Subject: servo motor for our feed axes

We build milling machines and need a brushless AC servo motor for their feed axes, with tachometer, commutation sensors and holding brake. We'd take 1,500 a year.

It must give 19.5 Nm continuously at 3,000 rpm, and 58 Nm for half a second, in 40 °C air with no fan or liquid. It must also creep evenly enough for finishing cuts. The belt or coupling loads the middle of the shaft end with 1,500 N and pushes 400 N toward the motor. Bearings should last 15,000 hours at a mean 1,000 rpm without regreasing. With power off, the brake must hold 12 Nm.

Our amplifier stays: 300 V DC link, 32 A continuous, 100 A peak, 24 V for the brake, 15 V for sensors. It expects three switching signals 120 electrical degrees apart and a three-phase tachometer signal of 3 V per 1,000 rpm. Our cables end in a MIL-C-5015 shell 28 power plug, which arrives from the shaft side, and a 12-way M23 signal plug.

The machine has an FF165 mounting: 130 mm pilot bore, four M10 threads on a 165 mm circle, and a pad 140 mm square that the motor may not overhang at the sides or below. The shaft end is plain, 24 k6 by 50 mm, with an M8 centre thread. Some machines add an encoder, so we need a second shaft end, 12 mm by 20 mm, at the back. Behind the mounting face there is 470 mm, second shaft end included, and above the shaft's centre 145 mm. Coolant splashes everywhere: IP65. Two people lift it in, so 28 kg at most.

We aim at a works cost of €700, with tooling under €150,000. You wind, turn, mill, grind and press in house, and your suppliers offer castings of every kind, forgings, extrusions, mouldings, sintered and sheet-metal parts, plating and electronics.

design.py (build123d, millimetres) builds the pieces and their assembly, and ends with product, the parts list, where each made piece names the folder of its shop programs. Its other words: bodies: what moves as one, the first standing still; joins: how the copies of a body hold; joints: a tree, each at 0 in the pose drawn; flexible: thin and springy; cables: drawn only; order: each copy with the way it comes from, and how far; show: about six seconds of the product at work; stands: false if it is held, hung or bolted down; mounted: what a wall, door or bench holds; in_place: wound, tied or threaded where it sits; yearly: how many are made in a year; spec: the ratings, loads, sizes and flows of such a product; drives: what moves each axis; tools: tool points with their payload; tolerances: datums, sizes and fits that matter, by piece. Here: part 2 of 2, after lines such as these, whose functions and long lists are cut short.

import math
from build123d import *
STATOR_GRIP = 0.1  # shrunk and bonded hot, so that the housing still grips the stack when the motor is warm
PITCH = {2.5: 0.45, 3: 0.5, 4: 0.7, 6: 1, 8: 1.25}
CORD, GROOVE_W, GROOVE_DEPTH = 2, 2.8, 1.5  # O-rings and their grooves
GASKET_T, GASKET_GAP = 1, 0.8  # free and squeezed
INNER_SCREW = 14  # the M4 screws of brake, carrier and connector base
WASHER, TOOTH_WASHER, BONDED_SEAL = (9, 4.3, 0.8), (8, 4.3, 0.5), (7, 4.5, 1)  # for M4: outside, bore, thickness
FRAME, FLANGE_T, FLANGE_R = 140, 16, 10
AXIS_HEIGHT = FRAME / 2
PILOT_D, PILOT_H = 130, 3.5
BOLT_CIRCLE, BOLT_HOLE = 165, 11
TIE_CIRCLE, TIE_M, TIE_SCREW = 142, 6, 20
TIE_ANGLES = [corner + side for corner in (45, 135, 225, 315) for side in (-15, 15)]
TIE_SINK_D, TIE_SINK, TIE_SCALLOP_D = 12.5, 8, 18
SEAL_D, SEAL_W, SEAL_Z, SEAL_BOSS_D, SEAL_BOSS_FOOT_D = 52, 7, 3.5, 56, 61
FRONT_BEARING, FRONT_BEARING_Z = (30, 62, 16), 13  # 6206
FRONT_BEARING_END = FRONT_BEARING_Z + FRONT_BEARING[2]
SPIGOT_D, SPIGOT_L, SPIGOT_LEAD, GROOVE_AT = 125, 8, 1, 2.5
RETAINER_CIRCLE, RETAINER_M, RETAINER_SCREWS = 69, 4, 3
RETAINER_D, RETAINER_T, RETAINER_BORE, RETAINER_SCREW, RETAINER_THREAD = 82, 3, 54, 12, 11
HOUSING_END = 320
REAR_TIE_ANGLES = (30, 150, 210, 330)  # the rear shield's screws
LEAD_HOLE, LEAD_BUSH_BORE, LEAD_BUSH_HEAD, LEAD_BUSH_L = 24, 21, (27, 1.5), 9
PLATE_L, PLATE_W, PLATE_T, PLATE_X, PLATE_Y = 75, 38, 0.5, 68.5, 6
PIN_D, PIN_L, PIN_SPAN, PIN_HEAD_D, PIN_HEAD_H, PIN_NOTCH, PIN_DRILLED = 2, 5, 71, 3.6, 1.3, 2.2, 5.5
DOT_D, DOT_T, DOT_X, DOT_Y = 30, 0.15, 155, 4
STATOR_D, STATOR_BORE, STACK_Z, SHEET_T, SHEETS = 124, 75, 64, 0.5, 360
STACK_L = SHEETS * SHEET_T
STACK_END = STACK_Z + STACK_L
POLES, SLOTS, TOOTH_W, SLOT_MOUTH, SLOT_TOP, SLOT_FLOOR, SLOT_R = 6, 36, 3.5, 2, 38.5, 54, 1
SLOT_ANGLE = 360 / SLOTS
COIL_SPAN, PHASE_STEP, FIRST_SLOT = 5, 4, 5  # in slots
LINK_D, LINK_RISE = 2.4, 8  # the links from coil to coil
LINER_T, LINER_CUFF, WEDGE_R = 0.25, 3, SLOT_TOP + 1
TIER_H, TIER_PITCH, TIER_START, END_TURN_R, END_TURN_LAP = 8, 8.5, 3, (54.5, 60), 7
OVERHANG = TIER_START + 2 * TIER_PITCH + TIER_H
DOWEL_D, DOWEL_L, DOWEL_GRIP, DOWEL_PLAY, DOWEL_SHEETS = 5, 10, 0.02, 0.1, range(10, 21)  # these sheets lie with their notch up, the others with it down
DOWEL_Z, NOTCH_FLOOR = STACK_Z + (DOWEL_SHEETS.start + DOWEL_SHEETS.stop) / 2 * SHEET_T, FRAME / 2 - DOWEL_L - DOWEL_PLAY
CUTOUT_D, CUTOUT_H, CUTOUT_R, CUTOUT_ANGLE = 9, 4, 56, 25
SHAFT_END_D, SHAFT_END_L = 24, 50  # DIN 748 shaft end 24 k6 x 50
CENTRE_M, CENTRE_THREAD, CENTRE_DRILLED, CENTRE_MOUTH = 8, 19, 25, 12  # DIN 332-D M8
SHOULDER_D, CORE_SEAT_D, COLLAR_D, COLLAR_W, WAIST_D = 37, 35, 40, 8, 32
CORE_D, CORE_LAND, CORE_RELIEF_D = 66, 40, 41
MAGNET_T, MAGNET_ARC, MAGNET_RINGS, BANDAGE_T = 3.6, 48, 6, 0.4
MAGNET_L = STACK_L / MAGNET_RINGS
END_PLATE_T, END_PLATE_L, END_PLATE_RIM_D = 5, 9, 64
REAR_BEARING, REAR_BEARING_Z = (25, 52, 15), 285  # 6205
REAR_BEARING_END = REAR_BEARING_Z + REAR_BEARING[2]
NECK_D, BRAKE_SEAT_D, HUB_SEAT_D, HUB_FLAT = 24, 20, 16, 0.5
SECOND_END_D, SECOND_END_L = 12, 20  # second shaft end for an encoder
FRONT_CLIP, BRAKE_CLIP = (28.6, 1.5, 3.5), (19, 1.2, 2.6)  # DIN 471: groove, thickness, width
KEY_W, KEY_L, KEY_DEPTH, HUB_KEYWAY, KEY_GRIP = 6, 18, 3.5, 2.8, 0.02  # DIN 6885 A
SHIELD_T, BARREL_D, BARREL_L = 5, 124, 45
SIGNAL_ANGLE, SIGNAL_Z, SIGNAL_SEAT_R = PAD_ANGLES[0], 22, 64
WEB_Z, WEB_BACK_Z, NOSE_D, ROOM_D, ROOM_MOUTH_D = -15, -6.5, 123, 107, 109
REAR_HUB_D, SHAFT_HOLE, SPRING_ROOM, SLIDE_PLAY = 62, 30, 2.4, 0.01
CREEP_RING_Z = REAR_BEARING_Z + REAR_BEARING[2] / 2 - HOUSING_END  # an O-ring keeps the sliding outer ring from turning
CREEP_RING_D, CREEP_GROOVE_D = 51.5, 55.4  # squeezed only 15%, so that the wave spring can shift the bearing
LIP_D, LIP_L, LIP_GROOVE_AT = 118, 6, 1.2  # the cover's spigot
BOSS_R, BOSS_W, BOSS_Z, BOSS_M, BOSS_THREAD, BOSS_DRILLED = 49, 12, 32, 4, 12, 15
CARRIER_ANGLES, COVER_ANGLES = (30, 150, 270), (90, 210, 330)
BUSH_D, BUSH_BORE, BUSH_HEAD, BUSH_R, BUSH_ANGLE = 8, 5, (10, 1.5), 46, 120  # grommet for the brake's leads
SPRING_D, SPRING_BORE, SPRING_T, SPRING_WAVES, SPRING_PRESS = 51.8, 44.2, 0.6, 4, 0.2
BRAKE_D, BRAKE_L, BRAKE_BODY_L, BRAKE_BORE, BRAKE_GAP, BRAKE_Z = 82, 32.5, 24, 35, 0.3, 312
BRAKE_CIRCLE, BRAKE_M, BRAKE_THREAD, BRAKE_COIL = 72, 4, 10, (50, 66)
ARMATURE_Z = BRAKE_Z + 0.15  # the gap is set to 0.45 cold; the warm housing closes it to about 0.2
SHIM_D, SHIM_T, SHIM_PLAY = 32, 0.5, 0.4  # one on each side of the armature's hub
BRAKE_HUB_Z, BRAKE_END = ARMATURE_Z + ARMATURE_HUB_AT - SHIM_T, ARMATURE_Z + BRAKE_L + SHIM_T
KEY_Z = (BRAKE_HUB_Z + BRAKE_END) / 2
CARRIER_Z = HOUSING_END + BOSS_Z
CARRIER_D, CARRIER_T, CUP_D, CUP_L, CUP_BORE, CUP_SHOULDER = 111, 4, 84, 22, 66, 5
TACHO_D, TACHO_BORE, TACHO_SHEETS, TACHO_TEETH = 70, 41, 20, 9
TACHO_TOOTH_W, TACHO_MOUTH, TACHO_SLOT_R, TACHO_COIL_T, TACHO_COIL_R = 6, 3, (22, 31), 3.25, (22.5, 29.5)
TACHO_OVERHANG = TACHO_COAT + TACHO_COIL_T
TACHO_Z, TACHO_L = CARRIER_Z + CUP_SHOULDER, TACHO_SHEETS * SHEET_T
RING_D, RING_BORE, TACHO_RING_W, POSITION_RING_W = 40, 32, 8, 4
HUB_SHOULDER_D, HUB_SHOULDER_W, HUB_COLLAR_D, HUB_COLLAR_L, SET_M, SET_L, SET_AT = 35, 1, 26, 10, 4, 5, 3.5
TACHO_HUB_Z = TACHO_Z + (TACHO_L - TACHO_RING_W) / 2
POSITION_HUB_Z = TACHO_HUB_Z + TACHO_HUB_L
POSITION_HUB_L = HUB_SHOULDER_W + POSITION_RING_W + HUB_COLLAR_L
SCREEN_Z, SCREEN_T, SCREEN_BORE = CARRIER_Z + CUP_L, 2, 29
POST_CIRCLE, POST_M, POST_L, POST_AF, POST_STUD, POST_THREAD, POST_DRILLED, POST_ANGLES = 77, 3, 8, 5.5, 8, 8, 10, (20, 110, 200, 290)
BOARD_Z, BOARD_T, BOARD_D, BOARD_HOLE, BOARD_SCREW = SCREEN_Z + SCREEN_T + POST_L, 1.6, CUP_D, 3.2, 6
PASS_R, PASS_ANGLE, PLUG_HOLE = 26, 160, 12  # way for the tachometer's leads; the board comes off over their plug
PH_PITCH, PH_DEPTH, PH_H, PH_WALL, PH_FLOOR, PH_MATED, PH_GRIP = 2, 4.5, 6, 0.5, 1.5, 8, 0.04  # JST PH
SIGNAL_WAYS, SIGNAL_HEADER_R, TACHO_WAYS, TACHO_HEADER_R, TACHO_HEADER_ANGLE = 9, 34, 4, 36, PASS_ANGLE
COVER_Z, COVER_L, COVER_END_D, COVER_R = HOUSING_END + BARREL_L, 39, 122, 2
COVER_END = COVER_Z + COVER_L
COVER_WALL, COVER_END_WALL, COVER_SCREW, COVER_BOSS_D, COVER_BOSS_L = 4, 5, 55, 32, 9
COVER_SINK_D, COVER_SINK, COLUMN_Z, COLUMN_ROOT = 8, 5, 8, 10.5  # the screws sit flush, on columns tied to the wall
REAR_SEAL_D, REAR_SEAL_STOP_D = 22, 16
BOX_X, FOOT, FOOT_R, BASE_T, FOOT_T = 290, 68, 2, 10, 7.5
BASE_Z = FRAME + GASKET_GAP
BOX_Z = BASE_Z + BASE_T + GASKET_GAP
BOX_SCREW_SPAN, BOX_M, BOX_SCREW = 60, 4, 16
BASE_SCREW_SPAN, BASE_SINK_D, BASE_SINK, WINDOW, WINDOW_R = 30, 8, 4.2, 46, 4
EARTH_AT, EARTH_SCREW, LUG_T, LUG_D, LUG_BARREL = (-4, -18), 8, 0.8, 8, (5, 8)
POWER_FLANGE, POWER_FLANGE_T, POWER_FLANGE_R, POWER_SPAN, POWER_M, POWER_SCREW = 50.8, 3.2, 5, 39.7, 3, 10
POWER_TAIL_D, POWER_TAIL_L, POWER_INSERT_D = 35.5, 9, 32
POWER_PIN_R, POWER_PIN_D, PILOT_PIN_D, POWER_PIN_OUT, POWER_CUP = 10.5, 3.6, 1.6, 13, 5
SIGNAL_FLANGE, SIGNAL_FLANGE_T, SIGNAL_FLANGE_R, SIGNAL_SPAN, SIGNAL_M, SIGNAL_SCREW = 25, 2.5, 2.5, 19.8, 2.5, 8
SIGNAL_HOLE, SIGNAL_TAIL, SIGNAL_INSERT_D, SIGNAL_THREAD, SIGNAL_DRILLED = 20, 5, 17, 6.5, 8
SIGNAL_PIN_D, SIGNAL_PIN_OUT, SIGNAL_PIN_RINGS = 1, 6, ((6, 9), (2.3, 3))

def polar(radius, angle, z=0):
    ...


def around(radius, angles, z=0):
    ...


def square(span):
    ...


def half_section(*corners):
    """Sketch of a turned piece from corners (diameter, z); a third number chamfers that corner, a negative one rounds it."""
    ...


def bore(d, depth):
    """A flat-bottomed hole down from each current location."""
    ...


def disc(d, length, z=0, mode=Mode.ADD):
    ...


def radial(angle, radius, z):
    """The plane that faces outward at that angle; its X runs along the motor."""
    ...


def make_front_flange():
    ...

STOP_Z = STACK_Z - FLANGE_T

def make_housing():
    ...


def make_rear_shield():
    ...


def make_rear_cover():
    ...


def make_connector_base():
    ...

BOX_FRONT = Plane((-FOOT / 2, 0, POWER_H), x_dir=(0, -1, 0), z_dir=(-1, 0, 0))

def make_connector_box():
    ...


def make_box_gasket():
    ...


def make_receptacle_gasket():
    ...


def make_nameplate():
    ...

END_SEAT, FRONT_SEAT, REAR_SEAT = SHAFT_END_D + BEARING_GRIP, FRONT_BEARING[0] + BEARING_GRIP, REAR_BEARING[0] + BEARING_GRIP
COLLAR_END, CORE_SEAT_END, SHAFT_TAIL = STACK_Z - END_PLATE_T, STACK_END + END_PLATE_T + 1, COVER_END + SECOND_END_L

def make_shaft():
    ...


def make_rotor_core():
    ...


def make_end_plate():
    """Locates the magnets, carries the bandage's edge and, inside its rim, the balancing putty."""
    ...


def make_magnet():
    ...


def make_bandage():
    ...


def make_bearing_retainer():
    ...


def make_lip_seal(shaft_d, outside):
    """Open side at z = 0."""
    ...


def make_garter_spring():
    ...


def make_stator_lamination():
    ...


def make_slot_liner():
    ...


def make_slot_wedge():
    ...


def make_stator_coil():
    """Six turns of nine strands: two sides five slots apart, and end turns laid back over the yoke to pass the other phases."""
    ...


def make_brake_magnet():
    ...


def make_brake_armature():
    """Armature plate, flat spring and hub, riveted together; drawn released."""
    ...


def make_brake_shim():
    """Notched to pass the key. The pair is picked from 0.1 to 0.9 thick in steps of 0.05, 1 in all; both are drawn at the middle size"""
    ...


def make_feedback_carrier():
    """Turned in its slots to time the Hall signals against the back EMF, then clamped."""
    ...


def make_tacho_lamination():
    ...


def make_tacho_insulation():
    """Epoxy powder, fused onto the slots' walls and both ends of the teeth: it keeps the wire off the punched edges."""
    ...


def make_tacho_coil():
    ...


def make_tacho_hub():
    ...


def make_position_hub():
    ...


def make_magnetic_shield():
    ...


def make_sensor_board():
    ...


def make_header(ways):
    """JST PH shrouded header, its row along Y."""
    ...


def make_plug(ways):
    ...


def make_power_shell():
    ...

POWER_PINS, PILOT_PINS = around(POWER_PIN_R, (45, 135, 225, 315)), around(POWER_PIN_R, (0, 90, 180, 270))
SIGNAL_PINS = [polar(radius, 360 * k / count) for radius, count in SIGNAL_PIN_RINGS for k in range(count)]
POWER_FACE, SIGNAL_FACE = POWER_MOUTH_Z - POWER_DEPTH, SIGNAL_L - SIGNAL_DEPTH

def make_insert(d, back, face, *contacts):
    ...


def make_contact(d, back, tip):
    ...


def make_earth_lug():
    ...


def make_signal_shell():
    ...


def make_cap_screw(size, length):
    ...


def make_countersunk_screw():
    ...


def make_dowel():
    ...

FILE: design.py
def make_drive_pin():
    with BuildPart() as pin:
        revolve(half_section((0, -PIN_L), (PIN_D, -PIN_L, 0.3), (PIN_D, 0), (PIN_HEAD_D, 0), (PIN_HEAD_D, PIN_HEAD_H, -1.2), (0, PIN_HEAD_H)), Axis.Z)
    return pin.part


def make_ring(d, inside, length):
    with BuildPart() as ring:
        disc(d, length)
        if inside:
            Hole(inside / 2)
    return ring.part


def make_set_screw():
    with BuildPart() as screw:
        revolve(half_section((0, -SET_L), (SET_M, -SET_L, 0.5), (SET_M, 0), (0, 0)), Axis.Z)
        with BuildSketch():
            RegularPolygon(1, 6, major_radius=False)
        extrude(amount=-2, mode=Mode.SUBTRACT)
    return screw.part


def make_post():
    with BuildPart() as post:
        with BuildSketch():
            RegularPolygon(POST_AF / 2, 6, major_radius=False)
        extrude(amount=POST_L)
        disc(POST_M, POST_STUD, -POST_STUD)
        with Locations((0, 0, POST_L)):
            bore(POST_M, BOARD_SCREW)
    return post.part


def race_d(bearing):
    return bearing[0] + 0.32 * (bearing[1] - bearing[0])


def make_inner_ring(bearing):
    with BuildPart() as ring:
        revolve(half_section((bearing[0], 0, -1), (race_d(bearing), 0), (race_d(bearing), bearing[2]), (bearing[0], bearing[2], -1)), Axis.Z)
    return ring.part


def make_outer_ring(bearing):
    """With the balls and shields."""
    with BuildPart() as ring:
        revolve(half_section((race_d(bearing) + 0.2, 0), (bearing[1], 0, -1), (bearing[1], bearing[2], -1), (race_d(bearing) + 0.2, bearing[2])), Axis.Z)
    return ring.part


def make_circlip(groove, thickness, width):
    with BuildPart() as clip:
        with BuildSketch():
            with Locations((0, width / 6)):
                Circle(groove / 2 + width * 5 / 6)
            with Locations(*around(groove / 2 + width * 0.7, (258, 282))):
                Circle(width * 0.7 + 0.1)
                Circle(width * 0.28, mode=Mode.SUBTRACT)
            Circle(groove / 2, mode=Mode.SUBTRACT)
            Rectangle(width / 2, groove, align=(Align.CENTER, Align.MAX), mode=Mode.SUBTRACT)
        extrude(amount=thickness)
    return clip.part


def make_wave_spring():
    """Free it is 3.6 high; drawn as fitted, and 0.2 into the shield's floor, against which it presses."""
    rise = (SPRING_ROOM + SPRING_PRESS - SPRING_T) / 2
    rims = [Edge.make_spline([polar(d / 2, a, rise * (1 - math.cos(math.radians(SPRING_WAVES * a)))) for a in range(0, 360, 10)], periodic=True)
            for d in (SPRING_BORE, SPRING_D)]
    with BuildPart() as spring:
        add(Solid.extrude(Face.make_surface_from_curves(*rims), (0, 0, SPRING_T)))
    return spring.part


def make_o_ring(inside):
    with BuildPart() as ring:
        Torus((inside + CORD) / 2, CORD / 2)
    return ring.part


def make_key():
    with BuildPart() as key:
        with BuildSketch():
            SlotOverall(KEY_L, KEY_W)
        extrude(amount=KEY_W)
    return key.part


def make_grommet(hole, inside, head, length):
    with BuildPart() as grommet:
        disc(hole + 0.3, length)
        disc(*head, -head[1])
        Hole(inside / 2)
    return grommet.part


# ---------------------------------------------------------------- assembly

MOTOR = Plane((0, 0, AXIS_HEIGHT), x_dir=(0, 1, 0), z_dir=(1, 0, 0)).location
FORWARD = Rot(0, 180, 0)
BASE, BOX = Pos(BOX_X, 0, BASE_Z), Pos(BOX_X, 0, BOX_Z)
POWER = BOX * BOX_FRONT.location * Pos(0, 0, GASKET_GAP)
SIGNAL = MOTOR * radial(SIGNAL_ANGLE, SIGNAL_SEAT_R, HOUSING_END + SIGNAL_Z).location
LUG = Pos(BOX_X, 0, FRAME + TOOTH_WASHER[2]) * Pos(EARTH_AT)


def at(z, radius=0, angle=0):
    """A place on or beside the motor's axis, turned by angle."""
    return MOTOR * Rot(0, 0, angle) * Pos(radius, 0, z)


SIGNAL_HEADER = at(BOARD_Z + BOARD_T, SIGNAL_HEADER_R, SIGNAL_ANGLE)
TACHO_HEADER = at(BOARD_Z + BOARD_T, TACHO_HEADER_R, TACHO_HEADER_ANGLE)
# Phase by phase, each in its own tier of end turns: (first slot, front end)
COILS = [(FIRST_SLOT + PHASE_STEP * phase + SLOTS // POLES * k, STACK_Z - TIER_START - TIER_H - phase * TIER_PITCH) for phase in range(3) for k in range(POLES)]
# Ring by ring, staggered through one slot pitch against cogging: (angle, front end)
MAGNETS = [(360 / POLES * k + SLOT_ANGLE * ring / MAGNET_RINGS, STACK_Z + ring * MAGNET_L) for ring in range(MAGNET_RINGS) for k in range(POLES)]

if __name__ == "__main__":
    lamination, liner, wedge, coil, magnet = make_stator_lamination(), make_slot_liner(), make_slot_wedge(), make_stator_coil(), make_magnet()
    end_plate, tacho_lamination, tacho_coil, post, set_screw = make_end_plate(), make_tacho_lamination(), make_tacho_coil(), make_post(), make_set_screw()
    box_gasket, drive_pin, spigot_ring = make_box_gasket(), make_drive_pin(), make_o_ring(SPIGOT_D - 2 * GROOVE_DEPTH)
    tie_screw, inner_screw, retainer_screw = make_cap_screw(TIE_M, TIE_SCREW), make_cap_screw(BOSS_M, INNER_SCREW), make_countersunk_screw()
    cover_screw, box_screw, board_screw = make_cap_screw(BOSS_M, COVER_SCREW), make_cap_screw(BOX_M, BOX_SCREW), make_cap_screw(POST_M, BOARD_SCREW)
    power_screw, signal_screw = make_cap_screw(POWER_M, POWER_SCREW), make_cap_screw(SIGNAL_M, SIGNAL_SCREW)
    power_pin, pilot_pin = (make_contact(d, -POWER_TAIL_L - POWER_CUP, POWER_FACE + POWER_PIN_OUT) for d in (POWER_PIN_D, PILOT_PIN_D))
    signal_pin, grommet = make_contact(SIGNAL_PIN_D, -SIGNAL_TAIL - 1, SIGNAL_FACE + SIGNAL_PIN_OUT), make_grommet(BUSH_D, BUSH_BORE, BUSH_HEAD, WEB_BACK_Z - WEB_Z + 1)
    shim, washer, bonded_seal = make_brake_shim(), make_ring(*WASHER), make_ring(*BONDED_SEAL)
    assembly = Compound(children=[
        at(FLANGE_T) * make_housing(),  # Housing-1
        at(0) * make_front_flange(),  # Front flange-1
        at(HOUSING_END) * make_rear_shield(),  # Rear shield-1
        at(COVER_Z) * make_rear_cover(),  # Rear cover-1
        *[at(TIE_SINK, TIE_CIRCLE / 2, a) * FORWARD * tie_screw for a in TIE_ANGLES],  # Tie screw
        *[at(HOUSING_END + SHIELD_T, TIE_CIRCLE / 2, a) * tie_screw for a in REAR_TIE_ANGLES],  # Tie screw
        *[at(COVER_END - COVER_SINK, BOSS_R, a) * bonded_seal for a in COVER_ANGLES],  # Bonded seal
        *[at(COVER_END - COVER_SINK + BONDED_SEAL[2], BOSS_R, a) * cover_screw for a in COVER_ANGLES],  # Cover screw
        at(FLANGE_T + GROOVE_AT + GROOVE_W / 2) * spigot_ring,  # Spigot O-ring-1
        at(HOUSING_END - GROOVE_AT - GROOVE_W / 2) * spigot_ring,  # Spigot O-ring-2
        at(COVER_Z + LIP_GROOVE_AT + GROOVE_W / 2) * make_o_ring(LIP_D - 2 * GROOVE_DEPTH),  # Cover O-ring-1
        Pos(PLATE_X, PLATE_Y, FRAME) * make_nameplate(),  # Nameplate-1
        *[Pos(PLATE_X + side * PIN_SPAN / 2, PLATE_Y, FRAME + PLATE_T) * drive_pin for side in (-1, 1)],  # Drive pin
        Pos(DOT_X, DOT_Y, FRAME) * make_ring(DOT_D, 0, DOT_T),  # Marker dot-1
        *[at(STACK_Z + k * SHEET_T, 0, 90 if k in DOWEL_SHEETS else 270) * lamination for k in range(SHEETS)],  # Stator lamination
        Pos(DOWEL_Z, 0, FRAME - DOWEL_L) * make_dowel(),  # Stator dowel-1
        *[at(STACK_Z - LINER_CUFF, 0, k * SLOT_ANGLE) * liner for k in range(SLOTS)],  # Slot liner
        *[at(STACK_Z - LINER_CUFF, 0, k * SLOT_ANGLE) * wedge for k in range(SLOTS)],  # Slot wedge
        *[at(z, 0, (slot + COIL_SPAN / 2) * SLOT_ANGLE) * coil for slot, z in COILS],  # Stator coil
        at(STACK_END + OVERHANG, CUTOUT_R, CUTOUT_ANGLE) * make_ring(CUTOUT_D, 0, CUTOUT_H),  # Thermal switch-1
        at(0) * make_shaft(),  # Shaft-1
        at(STACK_Z) * make_rotor_core(),  # Rotor core-1
        at(STACK_Z) * FORWARD * end_plate,  # End plate-1
        at(STACK_END) * end_plate,  # End plate-2
        *[at(z, 0, a) * magnet for a, z in MAGNETS],  # Magnet
        at(STACK_Z - END_PLATE_T) * make_bandage(),  # Bandage-1
        at(SEAL_Z) * make_lip_seal(FRONT_BEARING[0], SEAL_D),  # Shaft seal-1
        at(SEAL_Z + 2.4) * make_garter_spring(),  # Seal garter-1
        at(COVER_END) * FORWARD * make_lip_seal(SECOND_END_D, REAR_SEAL_D),  # Rear seal-1
        at(FRONT_BEARING_Z) * make_inner_ring(FRONT_BEARING),  # Front bearing inner-1
        at(FRONT_BEARING_Z) * make_outer_ring(FRONT_BEARING),  # Front bearing outer-1
        at(FRONT_BEARING_Z - FRONT_CLIP[1]) * make_circlip(*FRONT_CLIP),  # Bearing circlip-1
        at(FRONT_BEARING_END) * make_bearing_retainer(),  # Bearing retainer-1
        *[at(FRONT_BEARING_END + RETAINER_T, RETAINER_CIRCLE / 2, 360 * k / RETAINER_SCREWS) * retainer_screw for k in range(RETAINER_SCREWS)],  # Retainer screw
        at(REAR_BEARING_Z) * make_inner_ring(REAR_BEARING),  # Rear bearing inner-1
        at(REAR_BEARING_Z) * make_outer_ring(REAR_BEARING),  # Rear bearing outer-1
        at(REAR_BEARING_END) * make_wave_spring(),  # Wave spring-1
        at(HOUSING_END + CREEP_RING_Z) * make_o_ring(CREEP_RING_D),  # Bearing O-ring-1
        at(BRAKE_Z) * make_brake_magnet(),  # Brake magnet-1
        at(ARMATURE_Z) * make_brake_armature(),  # Brake armature-1
        *[at(z) * shim for z in (BRAKE_HUB_Z, BRAKE_END - SHIM_T)],  # Brake shim
        *[at(HOUSING_END + WEB_Z, BRAKE_CIRCLE / 2, 45 + 90 * k) * FORWARD * inner_screw for k in range(4)],  # Brake screw
        MOTOR * radial(90, BRAKE_SEAT_D / 2 - KEY_DEPTH, KEY_Z).location * make_key(),  # Brake key-1
        at(BRAKE_END) * make_circlip(*BRAKE_CLIP),  # Brake circlip-1
        at(HOUSING_END + WEB_Z, BUSH_R, BUSH_ANGLE) * grommet,  # Lead grommet-1
        at(SCREEN_Z, PASS_R, PASS_ANGLE) * grommet,  # Lead grommet-2
        at(CARRIER_Z) * make_feedback_carrier(),  # Feedback carrier-1
        *[at(CARRIER_Z + CARRIER_T, BOSS_R, a) * washer for a in CARRIER_ANGLES],  # Carrier washer
        *[at(CARRIER_Z + CARRIER_T + WASHER[2], BOSS_R, a) * inner_screw for a in CARRIER_ANGLES],  # Carrier screw
        *[at(TACHO_Z + k * SHEET_T) * tacho_lamination for k in range(TACHO_SHEETS)],  # Tacho lamination
        at(TACHO_Z) * make_tacho_insulation(),  # Tacho insulation-1
        *[at(TACHO_Z + TACHO_L / 2, 0, 360 * k / TACHO_TEETH) * tacho_coil for k in range(TACHO_TEETH)],  # Tacho coil
        at(TACHO_HUB_Z) * make_tacho_hub(),  # Tacho hub-1
        at(TACHO_HUB_Z) * make_ring(RING_D, RING_BORE, TACHO_RING_W),  # Tacho magnet-1
        at(POSITION_HUB_Z) * make_position_hub(),  # Position hub-1
        at(POSITION_HUB_Z + HUB_SHOULDER_W) * make_ring(RING_D, RING_BORE, POSITION_RING_W),  # Position magnet-1
        *[MOTOR * radial(90, HUB_SEAT_D / 2 - HUB_FLAT + SET_L, end - SET_AT).location * set_screw for end in (POSITION_HUB_Z, POSITION_HUB_Z + POSITION_HUB_L)],  # Set screw
        at(SCREEN_Z) * make_magnetic_shield(),  # Magnetic shield-1
        *[at(SCREEN_Z + SCREEN_T, POST_CIRCLE / 2, a) * post for a in POST_ANGLES],  # Board post
        at(BOARD_Z) * make_sensor_board(),  # Sensor board-1
        *[at(BOARD_Z + BOARD_T, POST_CIRCLE / 2, a) * board_screw for a in POST_ANGLES],  # Board screw
        SIGNAL_HEADER * make_header(SIGNAL_WAYS),  # Signal header-1
        SIGNAL_HEADER * make_plug(SIGNAL_WAYS),  # Signal plug-1
        TACHO_HEADER * make_header(TACHO_WAYS),  # Tacho header-1
        TACHO_HEADER * make_plug(TACHO_WAYS),  # Tacho plug-1
        SIGNAL * make_signal_shell(),  # Signal receptacle-1
        SIGNAL * make_insert(SIGNAL_INSERT_D, -SIGNAL_TAIL, SIGNAL_FACE, (SIGNAL_PIN_D, SIGNAL_PINS)),  # Signal insert-1
        *[SIGNAL * Pos(p) * signal_pin for p in SIGNAL_PINS],  # Signal contact
        *[SIGNAL * Pos(*p, SIGNAL_FLANGE_T) * signal_screw for p in square(SIGNAL_SPAN)],  # Signal screw
        *[place * Pos(0, 0, -(GASKET_GAP + GASKET_T) / 2) * box_gasket for place in (BASE, BOX)],  # Box gasket
        BASE * make_connector_base(),  # Connector base-1
        *[BASE * Pos(*p, BASE_T - BASE_SINK) * inner_screw for p in square(BASE_SCREW_SPAN)],  # Base screw
        Pos(BOX_X, 0, FRAME) * FORWARD * make_grommet(LEAD_HOLE, LEAD_BUSH_BORE, LEAD_BUSH_HEAD, LEAD_BUSH_L),  # Lead bush-1
        LUG * FORWARD * make_ring(*TOOTH_WASHER),  # Earth washer-1
        LUG * make_earth_lug(),  # Earth lug-1
        LUG * Pos(0, 0, LUG_T) * make_cap_screw(BOX_M, EARTH_SCREW),  # Earth screw-1
        BOX * make_connector_box(),  # Connector box-1
        *[BOX * Pos(*p, FOOT_T) * box_screw for p in square(BOX_SCREW_SPAN)],  # Box screw
        POWER * Pos(0, 0, -(GASKET_GAP + GASKET_T) / 2) * make_receptacle_gasket(),  # Receptacle gasket-1
        POWER * make_power_shell(),  # Power receptacle-1
        POWER * make_insert(POWER_INSERT_D, -POWER_TAIL_L, POWER_FACE, (POWER_PIN_D, POWER_PINS), (PILOT_PIN_D, PILOT_PINS)),  # Power insert-1
        *[POWER * Pos(p) * power_pin for p in POWER_PINS],  # Power contact
        *[POWER * Pos(p) * pilot_pin for p in PILOT_PINS],  # Pilot contact
        *[POWER * Pos(*p, POWER_FLANGE_T) * power_screw for p in square(POWER_SPAN)],  # Power screw
    ])


def copies(name, count, first=1):
    return [f"{name}-{k}" for k in range(first, first + count)]


def put(names, way=None, travel=None):
    return {"put": [names] if isinstance(names, str) else names, **({"from": list(way), "travel": travel} if way else {})}


def thread(male, size, start, end):
    return {"male": male, "d": size, "pitch": PITCH[size], "from": list(start), "to": list(end)}


def screw(size, length):
    return {"bought": f"ISO4762 M{size}x{length}", "finish": "blackened steel"}


def point(place, heading=None):
    """A cable's point on the frame, heading along the place's Z unless another way is given in the place's axes."""
    way = (place * Pos(heading or (0, 0, 1))).position - place.position
    return ["frame", [round(v, 2) for v in place.position], [round(v, 3) for v in way.normalized()]]


def wire(d, colour, *points):
    return {"d": d, "finish": f"{colour} plastic", "through": list(points)}


def into_box(x, y, pin):
    """Up through housing and base at x, y from the hole's middle, and forward to a contact of the power receptacle."""
    return [point(BASE * Pos(x, y, -GASKET_GAP - LEAD_BUSH_L)), point(BASE * Pos(x, y, BASE_T - 2)), point(POWER * Pos(pin) * Pos(0, 0, -POWER_TAIL_L - POWER_CUP))]


def coil_side(phase, slot, radius, way=1):
    """Points from the rear end of a coil's side out past the last tier of end turns."""
    return [point(at(STACK_END + OVERHANG - tier * TIER_PITCH, radius, slot * SLOT_ANGLE), (0, 0, way)) for tier in sorted({phase, 0})[::-way]]


def coil_exit(phase, k):
    """The slot at which the current leaves a phase's coil; every second coil is reversed."""
    return COILS[phase * POLES + k][0] + COIL_SPAN * (k % 2 == 0)


def coil_link(lane, start, end):
    radius = WEDGE_R + (lane + 0.5) * LINK_D
    crest = at(STACK_END + OVERHANG + LINK_RISE, radius, (start[1] + end[1]) / 2 * SLOT_ANGLE)
    return wire(LINK_D, "#e8dcb0", *coil_side(*start, radius), point(crest, (0, 1, 0)), *coil_side(*end, radius, -1))


def phase_lead(phase, radius, colour, x, y, pin):
    return wire(3.6, colour, *coil_side(phase, COILS[phase * POLES][0], radius), *into_box(x, y, pin))


def switch_lead(side, x, y, pin):
    return wire(1.5, "white", point(at(STACK_END + OVERHANG + CUTOUT_H, CUTOUT_R + side * 2, CUTOUT_ANGLE)),
                point(at(BOX_X - 1, CUTOUT_R - 3 + side * 2, 58), (0, 1, 0)), *into_box(x, y, pin))


def brake_lead(side, colour, x, y, pin):
    way = lambda z, radius: at(z, radius, BUSH_ANGLE) * Pos(0, side, 0)
    return wire(1.5, colour, point(way(BRAKE_Z + 12, BRAKE_D / 2), (1, 0, 0)), point(way(BRAKE_Z + 6, BUSH_R), (0, 0, -1)),
                point(way(HOUSING_END + WEB_Z - BUSH_HEAD[1], BUSH_R), (0, 0, -1)), *into_box(x, y, pin))


def signal_lead(k, colour):
    pin = sorted(SIGNAL_PINS[:SIGNAL_WAYS], key=lambda p: -p[1])[k]
    across = (k - (SIGNAL_WAYS - 1) / 2) * PH_PITCH
    way = lambda z, radius: at(z, radius, SIGNAL_ANGLE) * Pos(0, across, 0)
    outside, top = BOARD_D / 2 + 5, BOARD_Z + BOARD_T + PH_MATED
    return wire(1.1, colour, point(SIGNAL * Pos(pin) * Pos(0, 0, -SIGNAL_TAIL - 1), (0, 0, -1)), point(way(CARRIER_Z + 1, outside)), point(way(top, outside)),
                point(way(top + 4, (outside + SIGNAL_HEADER_R) / 2), (-1, 0, 0)), point(way(top, SIGNAL_HEADER_R), (0, 0, -1)))


def tacho_link(lane, first, last):
    """A sleeved wire over the front ends of the tachometer's coils, from tooth to tooth."""
    radius = TACHO_COIL_R[0] + 1 + 1.5 * lane
    return wire(0.6, "#e8dcb0", *[point(at(TACHO_Z - TACHO_OVERHANG - 0.3, radius, 360 * k / TACHO_TEETH), (0, 1, 0)) for k in range(first, last + 1)])


def tacho_lead(k, colour, tooth, lane):
    """From a coil's rear end through the grommet and the board to the plug."""
    step, angle = k - (TACHO_WAYS - 1) / 2, 360 * tooth / TACHO_TEETH
    way = lambda z, radius, pitch: at(z, radius, PASS_ANGLE) * Pos(0, step * pitch, 0)
    ends, top = TACHO_Z + TACHO_L + TACHO_OVERHANG, BOARD_Z + BOARD_T + PH_MATED
    start = point(way(ends, PASS_R, 1.2)) if angle == PASS_ANGLE else point(at(ends + 0.55, PASS_R + lane, angle), (0, PASS_ANGLE - angle, 0))
    return wire(1.1, colour, start, point(way(SCREEN_Z + 1, PASS_R + lane, 1)), point(way(top - 1, PASS_R, 1.3)),
                point(way(top + 4.3, (PASS_R + TACHO_HEADER_R) / 2, 1.7), (1, 0, 0)), point(way(top, TACHO_HEADER_R, PH_PITCH), (0, 0, -1)))

FROM_FRONT, FROM_REAR, FROM_ABOVE = (-1, 0, 0), (1, 0, 0), (0, 0, 1)
FROM_SIGNAL = (0, *polar(1, SIGNAL_ANGLE)[:2])
LAMINATIONS, TACHO_LAMINATIONS = copies("Stator lamination", SHEETS), copies("Tacho lamination", TACHO_SHEETS)
ALL_MAGNETS = copies("Magnet", len(MAGNETS))
BRAKE_UNIT = "permanent-magnet holding brake 15 Nm, 24 V 18 W, 82 x 32.5, bore 20"
POWER_UNIT = "flange receptacle MIL-C-5015 shell 28, 4 contacts 46 A and 4 contacts 13 A, 500 V"
SIGNAL_UNIT = "flange receptacle M23, 12 contacts 7 A, with flange O-ring"
SEAL_UNIT = "radial shaft seal DIN 3760 A 30 x 52 x 7 FKM"
CORE_STEEL = "electrical steel M400-50A"

product = {
    "name": "AC servo motor",
    "yearly": 1500,
    "stands": False, "mounted": ["Front flange-1"],  # bolted to its machine in use; it also lies steady on a bench
    "pieces": {
        "Housing": {"folder": "housing", "material": "aluminium 6063-T6", "finish": "black paint"},
        "Front flange": {"folder": "front_flange", "material": "aluminium A356", "finish": "aluminium"},  # its rim is painted black with the housing
        "Rear shield": {"folder": "rear_shield", "material": "aluminium A356", "finish": "black paint"},
        "Rear cover": {"folder": "rear_cover", "material": "aluminium A356", "finish": "black paint"},
        "Connector base": {"folder": "connector_base", "material": "aluminium 6061-T6", "finish": "black paint"},
        "Connector box": {"folder": "connector_box", "material": "aluminium A356", "finish": "black paint"},
        "Box gasket": {"folder": "box_gasket", "material": "rubber NBR", "finish": "black rubber"},
        "Nameplate": {"folder": "nameplate", "material": "aluminium 5052-H32", "finish": "aluminium"},
        # The strip of both laminations comes coated with insulating bonding varnish
        "Stator lamination": {"folder": "stator_lamination", "material": CORE_STEEL, "finish": "steel"},
        "Tacho lamination": {"folder": "tacho_lamination", "material": CORE_STEEL, "finish": "steel"},
        "Shaft": {"folder": "shaft", "material": "steel C45", "finish": "steel"},
        "Rotor core": {"folder": "rotor_core", "material": "structural steel S355", "finish": "steel"},
        "End plate": {"folder": "end_plate", "material": "aluminium 6061-T6", "finish": "aluminium"},
        "Bearing retainer": {"folder": "bearing_retainer", "material": "structural steel S355", "finish": "zinc steel"},
        "Brake shim": {"folder": "brake_shim", "material": "stainless spring steel 301", "finish": "steel"},
        "Feedback carrier": {"folder": "feedback_carrier", "material": "aluminium 6061-T6", "finish": "aluminium"},
        "Tacho hub": {"folder": "tacho_hub", "material": "free-cutting steel 11SMnPb30", "finish": "blackened steel"},
        "Position hub": {"folder": "position_hub", "material": "free-cutting steel 11SMnPb30", "finish": "blackened steel"},
        "Magnetic shield": {"folder": "magnetic_shield", "material": "steel DC01", "finish": "zinc steel"},
        "Sensor board": {"folder": "sensor_board", "material": "FR4", "finish": "green plastic"},
        "Stator coil": {"bought": "enamelled copper wire 0.8, class F, 6 turns of 9 strands, end turns taped", "material": "copper", "finish": "copper", "grams": 130},
        "Tacho coil": {"bought": "enamelled copper wire 0.4, class F, 55 turns", "material": "copper", "finish": "copper", "grams": 3},
        "Tacho insulation": {"bought": "epoxy resin powder for slot insulation, class F, fused 0.25 thick", "material": "epoxy resin", "finish": "#3f7d4e plastic", "grams": 2},
        "Slot liner": {"bought": "aramid slot insulation 0.25, creased, cut to length", "material": "aramid paper", "finish": "#e8dcb0 plastic", "grams": 1.5},
        "Slot wedge": {"bought": "slot wedge strip 3 x 1, glass polyester", "material": "glass polyester", "finish": "#b5651d plastic", "grams": 0.9},
        "Thermal switch": {"bought": "bimetal thermal switch 150 C, normally closed, 250 V 2.5 A, insulated", "finish": "white plastic", "grams": 2},
        "Magnet": {"bought": "arc magnet SmCo, R36.6 x R33 x 48 deg x 30", "material": "samarium cobalt", "finish": "nickel", "grams": 26},
        "Bandage": {"bought": "glass banding tape in epoxy, class F", "material": "glass epoxy", "finish": "#c9c27a plastic", "grams": 32},
        "Tacho magnet": {"bought": "ring magnet 40 x 32 x 8, SmCo, 6 poles radial", "material": "samarium cobalt", "finish": "nickel", "grams": 30},
        "Position magnet": {"bought": "ring magnet 40 x 32 x 4, ferrite, 6 poles axial", "material": "ferrite", "finish": "dark grey plastic", "grams": 9},
        "Front bearing inner": {"bought": "ball bearing 6206-2Z C3, 30 x 62 x 16", "material": "bearing steel 100Cr6", "finish": "steel", "grams": 65},
        "Front bearing outer": {"bought": "ball bearing 6206-2Z C3, 30 x 62 x 16", "material": "bearing steel 100Cr6", "finish": "steel", "grams": 135},
        "Rear bearing inner": {"bought": "ball bearing 6205-2Z C3, 25 x 52 x 15", "material": "bearing steel 100Cr6", "finish": "steel", "grams": 42},
        "Rear bearing outer": {"bought": "ball bearing 6205-2Z C3, 25 x 52 x 15", "material": "bearing steel 100Cr6", "finish": "steel", "grams": 88},
        "Wave spring": {"bought": "wave spring washer 51.8 x 44.2 x 0.6 for bearing 6205, 4 waves, 140 N at 2.4", "material": "spring steel", "finish": "blackened steel", "grams": 2.7, "flexible": True},
        "Bearing circlip": {"bought": "circlip DIN 471 30 x 1.5", "material": "spring steel", "finish": "blackened steel", "grams": 3.3, "flexible": True},
        "Brake circlip": {"bought": "circlip DIN 471 20 x 1.2", "material": "spring steel", "finish": "blackened steel", "grams": 1.3, "flexible": True},
        "Brake key": {"bought": "parallel key DIN 6885 A 6 x 6 x 18", "material": "steel C45", "finish": "steel", "grams": 4.7},
        "Brake magnet": {"bought": BRAKE_UNIT, "material": "steel", "finish": "zinc steel", "grams": 620,
                         "threads": [thread(False, BRAKE_M, polar(BRAKE_CIRCLE / 2, a), polar(BRAKE_CIRCLE / 2, a, BRAKE_THREAD)) for a in (45, 135, 225, 315)]},
        "Brake armature": {"bought": BRAKE_UNIT, "material": "steel", "finish": "blackened steel", "grams": 280},
        "Shaft seal": {"bought": SEAL_UNIT, "material": "rubber FKM", "finish": "#5e3424 rubber", "grams": 16},
        "Seal garter": {"bought": SEAL_UNIT, "material": "stainless steel 304", "finish": "steel", "grams": 1},
        "Rear seal": {"bought": "radial shaft seal DIN 3760 A 12 x 22 x 7 FKM", "material": "rubber FKM", "finish": "#5e3424 rubber", "grams": 4},
        "Spigot O-ring": {"bought": f"ORING {SPIGOT_D - 2 * GROOVE_DEPTH:g}x{CORD}"},
        "Cover O-ring": {"bought": f"ORING {LIP_D - 2 * GROOVE_DEPTH:g}x{CORD}"},
        "Bearing O-ring": {"bought": f"ORING {CREEP_RING_D:g}x{CORD}"},
        "Lead grommet": {"bought": "sleeve grommet 8 x 5, silicone", "material": "silicone", "finish": "black rubber", "grams": 0.5},
        "Lead bush": {"bought": "sleeve grommet 24 x 21, silicone", "material": "silicone", "finish": "black rubber", "grams": 1.5},
        "Bonded seal": {"bought": "bonded seal M4, 4.5 x 7 x 1, steel with NBR lip", "material": "steel", "finish": "zinc steel", "grams": 0.2},
        "Earth washer": {"bought": "serrated lock washer DIN 6798 A 4.3", "material": "spring steel", "finish": "zinc steel", "grams": 0.1},
        "Carrier washer": {"bought": f"ISO7089 M{BOSS_M}"},
        "Stator dowel": {"bought": f"ISO2338 {DOWEL_D}x{DOWEL_L}"},
        "Receptacle gasket": {"bought": "flange gasket for MIL-C-5015 shell 28, 1 mm", "material": "rubber NBR", "finish": "black rubber", "grams": 2},
        "Power receptacle": {"bought": POWER_UNIT, "material": "aluminium", "finish": "black paint", "grams": 38},
        "Power insert": {"bought": POWER_UNIT, "material": "PBT-GF30 V0", "finish": "#c9b25a plastic", "grams": 17},
        "Power contact": {"bought": POWER_UNIT, "material": "brass", "finish": "silver", "grams": 3},
        "Pilot contact": {"bought": POWER_UNIT, "material": "brass", "finish": "silver", "grams": 0.6},
        "Signal receptacle": {"bought": SIGNAL_UNIT, "material": "brass", "finish": "nickel", "grams": 32},
        "Signal insert": {"bought": SIGNAL_UNIT, "material": "PBT-GF30 V0", "finish": "black plastic", "grams": 5},
        "Signal contact": {"bought": SIGNAL_UNIT, "material": "brass", "finish": "gold", "grams": 0.2},
        "Signal header": {"bought": "header JST B9B-PH-K, 9 ways 2 A", "finish": "white plastic", "grams": 0.5},
        "Signal plug": {"bought": "plug JST PHR-9, 9 ways 2 A", "finish": "white plastic", "grams": 0.5},
        "Tacho header": {"bought": "header JST B4B-PH-K, 4 ways 2 A", "finish": "white plastic", "grams": 0.3},
        "Tacho plug": {"bought": "plug JST PHR-4, 4 ways 2 A", "finish": "white plastic", "grams": 0.3},
        "Earth lug": {"bought": "ring cable lug M4, 4 mm2, upright barrel", "material": "copper", "finish": "tin", "grams": 1.2},
        "Board post": {"bought": "hexagon spacer M3 x 8, male and female", "material": "brass", "finish": "nickel", "grams": 1.8,
                       "threads": [thread(True, POST_M, (0, 0, 0), (0, 0, -POST_STUD)), thread(False, POST_M, (0, 0, POST_L), (0, 0, POST_L - BOARD_SCREW))]},
        "Drive pin": {"bought": "grooved drive pin ISO 8746 2 x 5", "material": "steel", "finish": "blackened steel", "grams": 0.2},
        "Marker dot": {"bought": "self-adhesive film dot 30", "material": "PET", "finish": "#d9581e plastic", "grams": 0.1},
        "Tie screw": screw(TIE_M, TIE_SCREW), "Cover screw": screw(BOSS_M, COVER_SCREW),
        "Retainer screw": {"bought": f"ISO10642 M{RETAINER_M}x{RETAINER_SCREW}", "finish": "blackened steel"},
        "Brake screw": screw(BRAKE_M, INNER_SCREW), "Carrier screw": screw(BOSS_M, INNER_SCREW), "Base screw": screw(BOX_M, INNER_SCREW),
        "Box screw": screw(BOX_M, BOX_SCREW), "Earth screw": screw(BOX_M, EARTH_SCREW), "Board screw": screw(POST_M, BOARD_SCREW),
        "Power screw": screw(POWER_M, POWER_SCREW), "Signal screw": screw(SIGNAL_M, SIGNAL_SCREW),
        "Set screw": {"bought": f"ISO4026 M{SET_M}x{SET_L}"},
    },
    "bodies": {
        "frame": ["Housing-1"],
        "rotor": ["Shaft-1", "Rotor core-1", *copies("End plate", 2), *ALL_MAGNETS, "Bandage-1", "Front bearing inner-1", "Rear bearing inner-1",
                  "Bearing circlip-1", "Brake key-1", "Brake armature-1", *copies("Brake shim", 2), "Brake circlip-1", "Tacho hub-1", "Tacho magnet-1", "Position hub-1",
                  "Position magnet-1", *copies("Set screw", 2)],
    },
    "joins": [
        *[[a, b, "glue"] for stack in (LAMINATIONS, TACHO_LAMINATIONS) for a, b in zip(stack, stack[1:])],  # bonding varnish
        [LAMINATIONS[0], "Housing-1", "press"], [LAMINATIONS[-1], "Housing-1", "press"],  # the whole bonded stack is shrunk in; only its end sheets are listed
        # The stack, at 130 C and coated all over its outside with class F one-part epoxy, goes into the housing at 175 C, and both cure at 150 C.
        # The epoxy sets in the play that the heat opens, and the cooling housing shrinks onto it; one sheet is listed
        [LAMINATIONS[SHEETS // 2], "Housing-1", "glue"],
        # Impregnating resin bonds liners, wedges, coils and switch to all that they touch; one join of each is listed
        *[[liner, LAMINATIONS[0], "glue"] for liner in copies("Slot liner", SLOTS)],
        *[[wedge, liner, "glue"] for wedge, liner in zip(copies("Slot wedge", SLOTS), copies("Slot liner", SLOTS))],
        *[[f"Stator coil-{k + 1}", f"Slot liner-{slot % SLOTS + 1}", "glue"] for k, (slot, z) in enumerate(COILS)],
        ["Thermal switch-1", f"Stator coil-{POLES}", "glue"],
        *[[part, "Shaft-1", "press"] for part in ("Rotor core-1", "End plate-1", "End plate-2", "Front bearing inner-1", "Rear bearing inner-1", "Brake key-1")],
        *[[magnet, "Rotor core-1", "glue"] for magnet in ALL_MAGNETS],  # a jig on the shaft's flat clocks them as drawn, Magnet-1 north outward
        ["Bandage-1", "End plate-1", "glue"], ["Bandage-1", "End plate-2", "glue"],
        ["Shaft seal-1", "Front flange-1", "press"], ["Rear seal-1", "Rear cover-1", "press"], ["Lead grommet-1", "Rear shield-1", "press"],
        ["Bearing O-ring-1", "Rear bearing outer-1", "press"],  # it grips against turning, but lets the ring slide
        ["Lead grommet-2", "Magnetic shield-1", "press"], ["Lead bush-1", "Housing-1", "press"], ["Stator dowel-1", "Housing-1", "press"],
        # Thread sealant: it locks these screws, and shuts the three holes that run through the flange
        *[[name, "Front flange-1", "glue"] for name in copies("Retainer screw", RETAINER_SCREWS)], *[[name, "Brake magnet-1", "glue"] for name in copies("Brake screw", 4)],
        ["Set screw-1", "Tacho hub-1", "glue"], ["Set screw-2", "Position hub-1", "glue"],
        # The tachometer's stack, insulation and coils are bonded over their whole length; one join of each is listed
        [TACHO_LAMINATIONS[0], "Feedback carrier-1", "glue"], ["Tacho insulation-1", TACHO_LAMINATIONS[0], "glue"],
        *[[coil, "Tacho insulation-1", "glue"] for coil in copies("Tacho coil", TACHO_TEETH)],
        # A jig clocks each ring to 1 degree. Seen from the rear, 40 degrees clockwise of the set screw lies a north pole: its middle on the
        # tachometer's ring, its clockwise edge on the position ring
        ["Tacho magnet-1", "Tacho hub-1", "glue"], ["Position magnet-1", "Position hub-1", "glue"],
        ["Signal header-1", "Sensor board-1", "solder"], ["Tacho header-1", "Sensor board-1", "solder"],
        ["Signal plug-1", "Signal header-1", "press"], ["Tacho plug-1", "Tacho header-1", "press"],  # held by small locking bumps, and pulled by hand
        ["Drive pin-1", "Housing-1", "press"], ["Drive pin-2", "Housing-1", "press"], ["Marker dot-1", "Housing-1", "glue"],
    ],
    "joints": [{"name": "shaft", "type": "hinge", "on": "frame", "moves": "rotor", "at": [0, 0, AXIS_HEIGHT], "axis": [1, 0, 0]}],
    # All 18 coils and 36 magnets drive; one of each is named
    "drives": [{"joint": "shaft", "by": ["Stator coil-1", "Magnet-1"], "rated": 19.5, "peak": 58, "speed": 18000, "brake": True}],
    "tools": [{"on": "Shaft-1", "at": [-SHAFT_END_L, 0, AXIS_HEIGHT], "payload_kg": 0}],  # a motor is rated by torque and shaft loads, which stand under spec
    # Supply and signals all come from the amplifier in its cabinet, which also holds the fuses, the stop circuit and the brake's suppressor.
    #   Phases U, V, W: 300 V DC link, 29 A at 19.5 Nm, 87 A for 0.5 s; 4 mm2 leads on 46 A contacts. Six coils a phase in series, in star.
    #   Earth: 4 mm2, from the fourth 46 A contact to its own screw in the housing. Base, box and receptacles are bonded by their screws, on seats left bare.
    #   Brake: 24 V DC, 0.75 A from the amplifier's brake output; 0.5 mm2 on two 13 A contacts. It closes when the stop circuit opens.
    #   Thermal switch: to the amplifier's monitoring input, 24 V, 10 mA; 0.5 mm2 on two 13 A contacts.
    #   Sensor board: +15 V, 65 mA at most, and 0 V; three Hall signals and the tachometer's three phases and star (3 V per 1,000 rpm); 0.14 mm2 to the signal receptacle.
    # The leads in the box have 30 mm of slack for wiring the receptacle, which is not drawn
    "cables": [
        phase_lead(0, 50, "black", 4, 4.5, POWER_PINS[1]), phase_lead(1, 45, "blue", -6.5, 4.5, POWER_PINS[2]), phase_lead(2, 49, "brown", -6.5, -4.5, POWER_PINS[3]),
        *[coil_link(2 * phase + k % 2, (phase, coil_exit(phase, k)), (phase, coil_exit(phase, k) + SLOTS // POLES)) for phase in range(3) for k in range(POLES - 1)],
        *[coil_link(1, *[(p, coil_exit(p, POLES - 1)) for p in (phase, phase + 1)]) for phase in range(2)],  # star point
        *[tacho_link(k % 3, k, k + 3) for k in range(3, TACHO_TEETH)], tacho_link(3, 0, 1), tacho_link(3, 1, 2),
        wire(3.6, "green", point(LUG * Pos(LUG_D, 0, LUG_BARREL[1])), point(LUG * Pos(LUG_D, 1, 2 * LUG_BARREL[1])), point(POWER * Pos(POWER_PINS[0]) * Pos(0, 0, -POWER_TAIL_L - POWER_CUP))),
        switch_lead(1, -1, 9, PILOT_PINS[2]), switch_lead(-1, -1, 0, PILOT_PINS[3]),
        brake_lead(-1, "red", 6, -3, PILOT_PINS[1]), brake_lead(1, "blue", 2, -8.5, PILOT_PINS[0]),
        *[signal_lead(k, colour) for k, colour in enumerate(("red", "blue", "white", "brown", "green", "yellow", "grey", "orange", "black"))],
        tacho_lead(0, "black", 2, 0.8), tacho_lead(1, "yellow", 3, -1), tacho_lead(2, "grey", 4, 0.8), tacho_lead(3, "orange", 5, -0.8),
    ],
    "spec": {
        "size": [SHAFT_TAIL + SHAFT_END_L, FRAME, None], "grams": 23000,  # an estimate: about 22 kg, and 1 for the brake
        "mates": [["Front flange-1", f"PCD {BOLT_CIRCLE}"], ["Shaft-1", f"M{CENTRE_M}"]],
        "volts": 300, "ip": 65,
        "loads": [{"on": "Shaft-1", "newtons": 1500, "way": [0, 0, -1], "at": [-SHAFT_END_L / 2, 0, AXIS_HEIGHT]}, {"joint": "shaft", "newton_metres": 58},
                  {"on": "Shaft-1", "newtons": 400, "way": [1, 0, 0], "at": [-SHAFT_END_L, 0, AXIS_HEIGHT]}],
    },
    "tolerances": {
        "Housing": {"features": [{"at": [0, 0, STOP_Z + STACK_L / 2], "d": STATOR_D, "size": "H7"}]},
        "Stator lamination": {"features": [{"at": [0, (STATOR_D + STATOR_GRIP) / 2, SHEET_T / 2], "size": [-0.055, 0.055]}]},
        "Rotor core": {"features": [{"at": [0, 0, z], "d": CORE_SEAT_D, "size": "H7"} for z in (CORE_LAND / 2, STACK_L - CORE_LAND / 2)]},
        "Front flange": {"features": [{"at": [0, PILOT_D / 2, -PILOT_H / 2], "size": [-0.011, 0.014]}]},  # j6
        "Shaft": {"features": [{"at": [0, END_SEAT / 2, -SHAFT_END_L / 2], "size": [-0.008, 0.005]},  # k6
                               *[{"at": [0, d / 2, z - 2], "size": [-0.008, 0.001]} for d, z in ((FRONT_SEAT, FRONT_BEARING_END), (REAR_SEAT, REAR_BEARING_END))]]},  # k5
    },
    "order": [
        {"group": "stator", "steps": [
            put(LAMINATIONS[0]), *[put(sheet, FROM_REAR, 5) for sheet in LAMINATIONS[1:]],
            put(copies("Slot liner", SLOTS), FROM_REAR, 190),
            *[{"put": copies("Stator coil", POLES, 1 + phase * POLES), "in_place": "wound"} for phase in range(3)],
            put(copies("Slot wedge", SLOTS), FROM_REAR, 220), put("Thermal switch-1", FROM_REAR, 10)]},
        {"group": "flange", "steps": [
            put("Front flange-1"), put(["Front bearing inner-1", "Front bearing outer-1"], FROM_REAR, 25), put("Bearing retainer-1", FROM_REAR, 10),
            put(copies("Retainer screw", RETAINER_SCREWS), FROM_REAR, 20), put("Spigot O-ring-1", FROM_REAR, 20)]},
        {"group": "rotor", "steps": [
            put("Shaft-1"), put("End plate-1", FROM_REAR, 380), put("Rotor core-1", FROM_REAR, 370),
            *[put(ALL_MAGNETS[k:k + POLES], FROM_REAR, 370) for k in range(0, len(MAGNETS), POLES)],  # a jig lays them on from the side
            put("End plate-2", FROM_REAR, 190), {"put": ["Bandage-1"], "in_place": "wound"},
            put(["Rear bearing inner-1", "Rear bearing outer-1"], FROM_REAR, 145), put("Brake key-1", FROM_ABOVE, 35),
            put("@flange", FROM_FRONT, 95), put("Bearing circlip-1", FROM_FRONT, 70), put(["Shaft seal-1", "Seal garter-1"], FROM_FRONT, 70)]},
        {"group": "shield", "steps": [
            put("Rear shield-1"), put("Lead grommet-1", FROM_FRONT, 35), put("Brake magnet-1", FROM_REAR, 65), put(copies("Brake screw", 4), FROM_FRONT, 40),
            put("Wave spring-1", FROM_FRONT, 25), put("Bearing O-ring-1", FROM_FRONT, 15), put("Spigot O-ring-2", FROM_FRONT, 40), put("Cover O-ring-1", FROM_REAR, 10),
            put(["Signal receptacle-1", "Signal insert-1", *copies("Signal contact", len(SIGNAL_PINS))], FROM_SIGNAL, 30), put(copies("Signal screw", 4), FROM_SIGNAL, 35)]},
        {"group": "tacho rotor", "steps": [put("Tacho hub-1"), put("Tacho magnet-1", FROM_FRONT, 15)]},
        {"group": "position rotor", "steps": [put("Position hub-1"), put("Position magnet-1", FROM_REAR, 20)]},
        {"group": "tacho stack", "steps": [
            put(TACHO_LAMINATIONS[0]), *[put(sheet, FROM_REAR, 5) for sheet in TACHO_LAMINATIONS[1:]],
            {"put": ["Tacho insulation-1"], "in_place": "poured"}, {"put": copies("Tacho coil", TACHO_TEETH), "in_place": "wound"}]},
        {"group": "tacho", "steps": [put("Feedback carrier-1"), put("@tacho stack", FROM_REAR, 25)]},
        {"group": "screen", "steps": [put("Magnetic shield-1"), put("Lead grommet-2", FROM_FRONT, 15)]},
        {"group": "board", "steps": [put("Sensor board-1"), put(["Signal header-1", "Tacho header-1"], FROM_REAR, 10)]},
        {"group": "cover", "steps": [put("Rear cover-1"), put("Rear seal-1", FROM_REAR, 12)]},
        put("Housing-1"), put("@stator", FROM_REAR, 290), put("Stator dowel-1", FROM_ABOVE, 15),  # while the housing is hot and the stack can be turned
        put("Lead bush-1", FROM_ABOVE, 15), put("@rotor", FROM_FRONT, 415), put(copies("Tie screw", len(TIE_ANGLES)), FROM_FRONT, 85),
        put("@shield", FROM_REAR, 145), put(copies("Tie screw", len(REAR_TIE_ANGLES), len(TIE_ANGLES) + 1), FROM_REAR, 125),
        put("Brake shim-1", FROM_REAR, 110), put("Brake armature-1", FROM_REAR, 110), put("Brake shim-2", FROM_REAR, 85), put("Brake circlip-1", FROM_REAR, 85),
        put("@tacho rotor", FROM_REAR, 70), put("Set screw-1", FROM_ABOVE, 80),
        put("@tacho", FROM_REAR, 80), *[put(copies(name, len(CARRIER_ANGLES)), FROM_REAR, 85) for name in ("Carrier washer", "Carrier screw")],
        put("@screen", FROM_REAR, 60), put(copies("Board post", len(POST_ANGLES)), FROM_REAR, 60),
        put("@position rotor", FROM_REAR, 55), put("Set screw-2", FROM_ABOVE, 80),
        put("@board", FROM_REAR, 45), put(copies("Board screw", len(POST_ANGLES)), FROM_REAR, 50), put(["Signal plug-1", "Tacho plug-1"], FROM_REAR, 40),
        put("@cover", FROM_REAR, 65), *[put(copies(name, len(COVER_ANGLES)), FROM_REAR, 85) for name in ("Bonded seal", "Cover screw")],
        put("Earth washer-1", FROM_ABOVE, 10), put("Earth lug-1", FROM_ABOVE, 10), put("Earth screw-1", FROM_ABOVE, 20),
        put("Box gasket-1", FROM_ABOVE, 20), put("Connector base-1", FROM_ABOVE, 20), put(copies("Base screw", 4), FROM_ABOVE, 25),
        put("Box gasket-2", FROM_ABOVE, 15), put("Connector box-1", FROM_ABOVE, 20), put(copies("Box screw", 4), FROM_ABOVE, 65),
        put("Receptacle gasket-1", FROM_FRONT, 10),  # the leads come out through it and are soldered to the contacts
        put(["Power receptacle-1", "Power insert-1", *copies("Power contact", 4), *copies("Pilot contact", 4)], FROM_FRONT, 25), put(copies("Power screw", 4), FROM_FRONT, 35),
        put(["Nameplate-1", "Marker dot-1"], FROM_ABOVE, 70), put(copies("Drive pin", 2), FROM_ABOVE, 70),
    ],
    "show": [{"move": {"shaft": 360}, "seconds": 1.5}, {"move": {"shaft": -180}, "seconds": 1.5}, {"move": {"shaft": 1440}, "seconds": 3, "steady": True}],
}
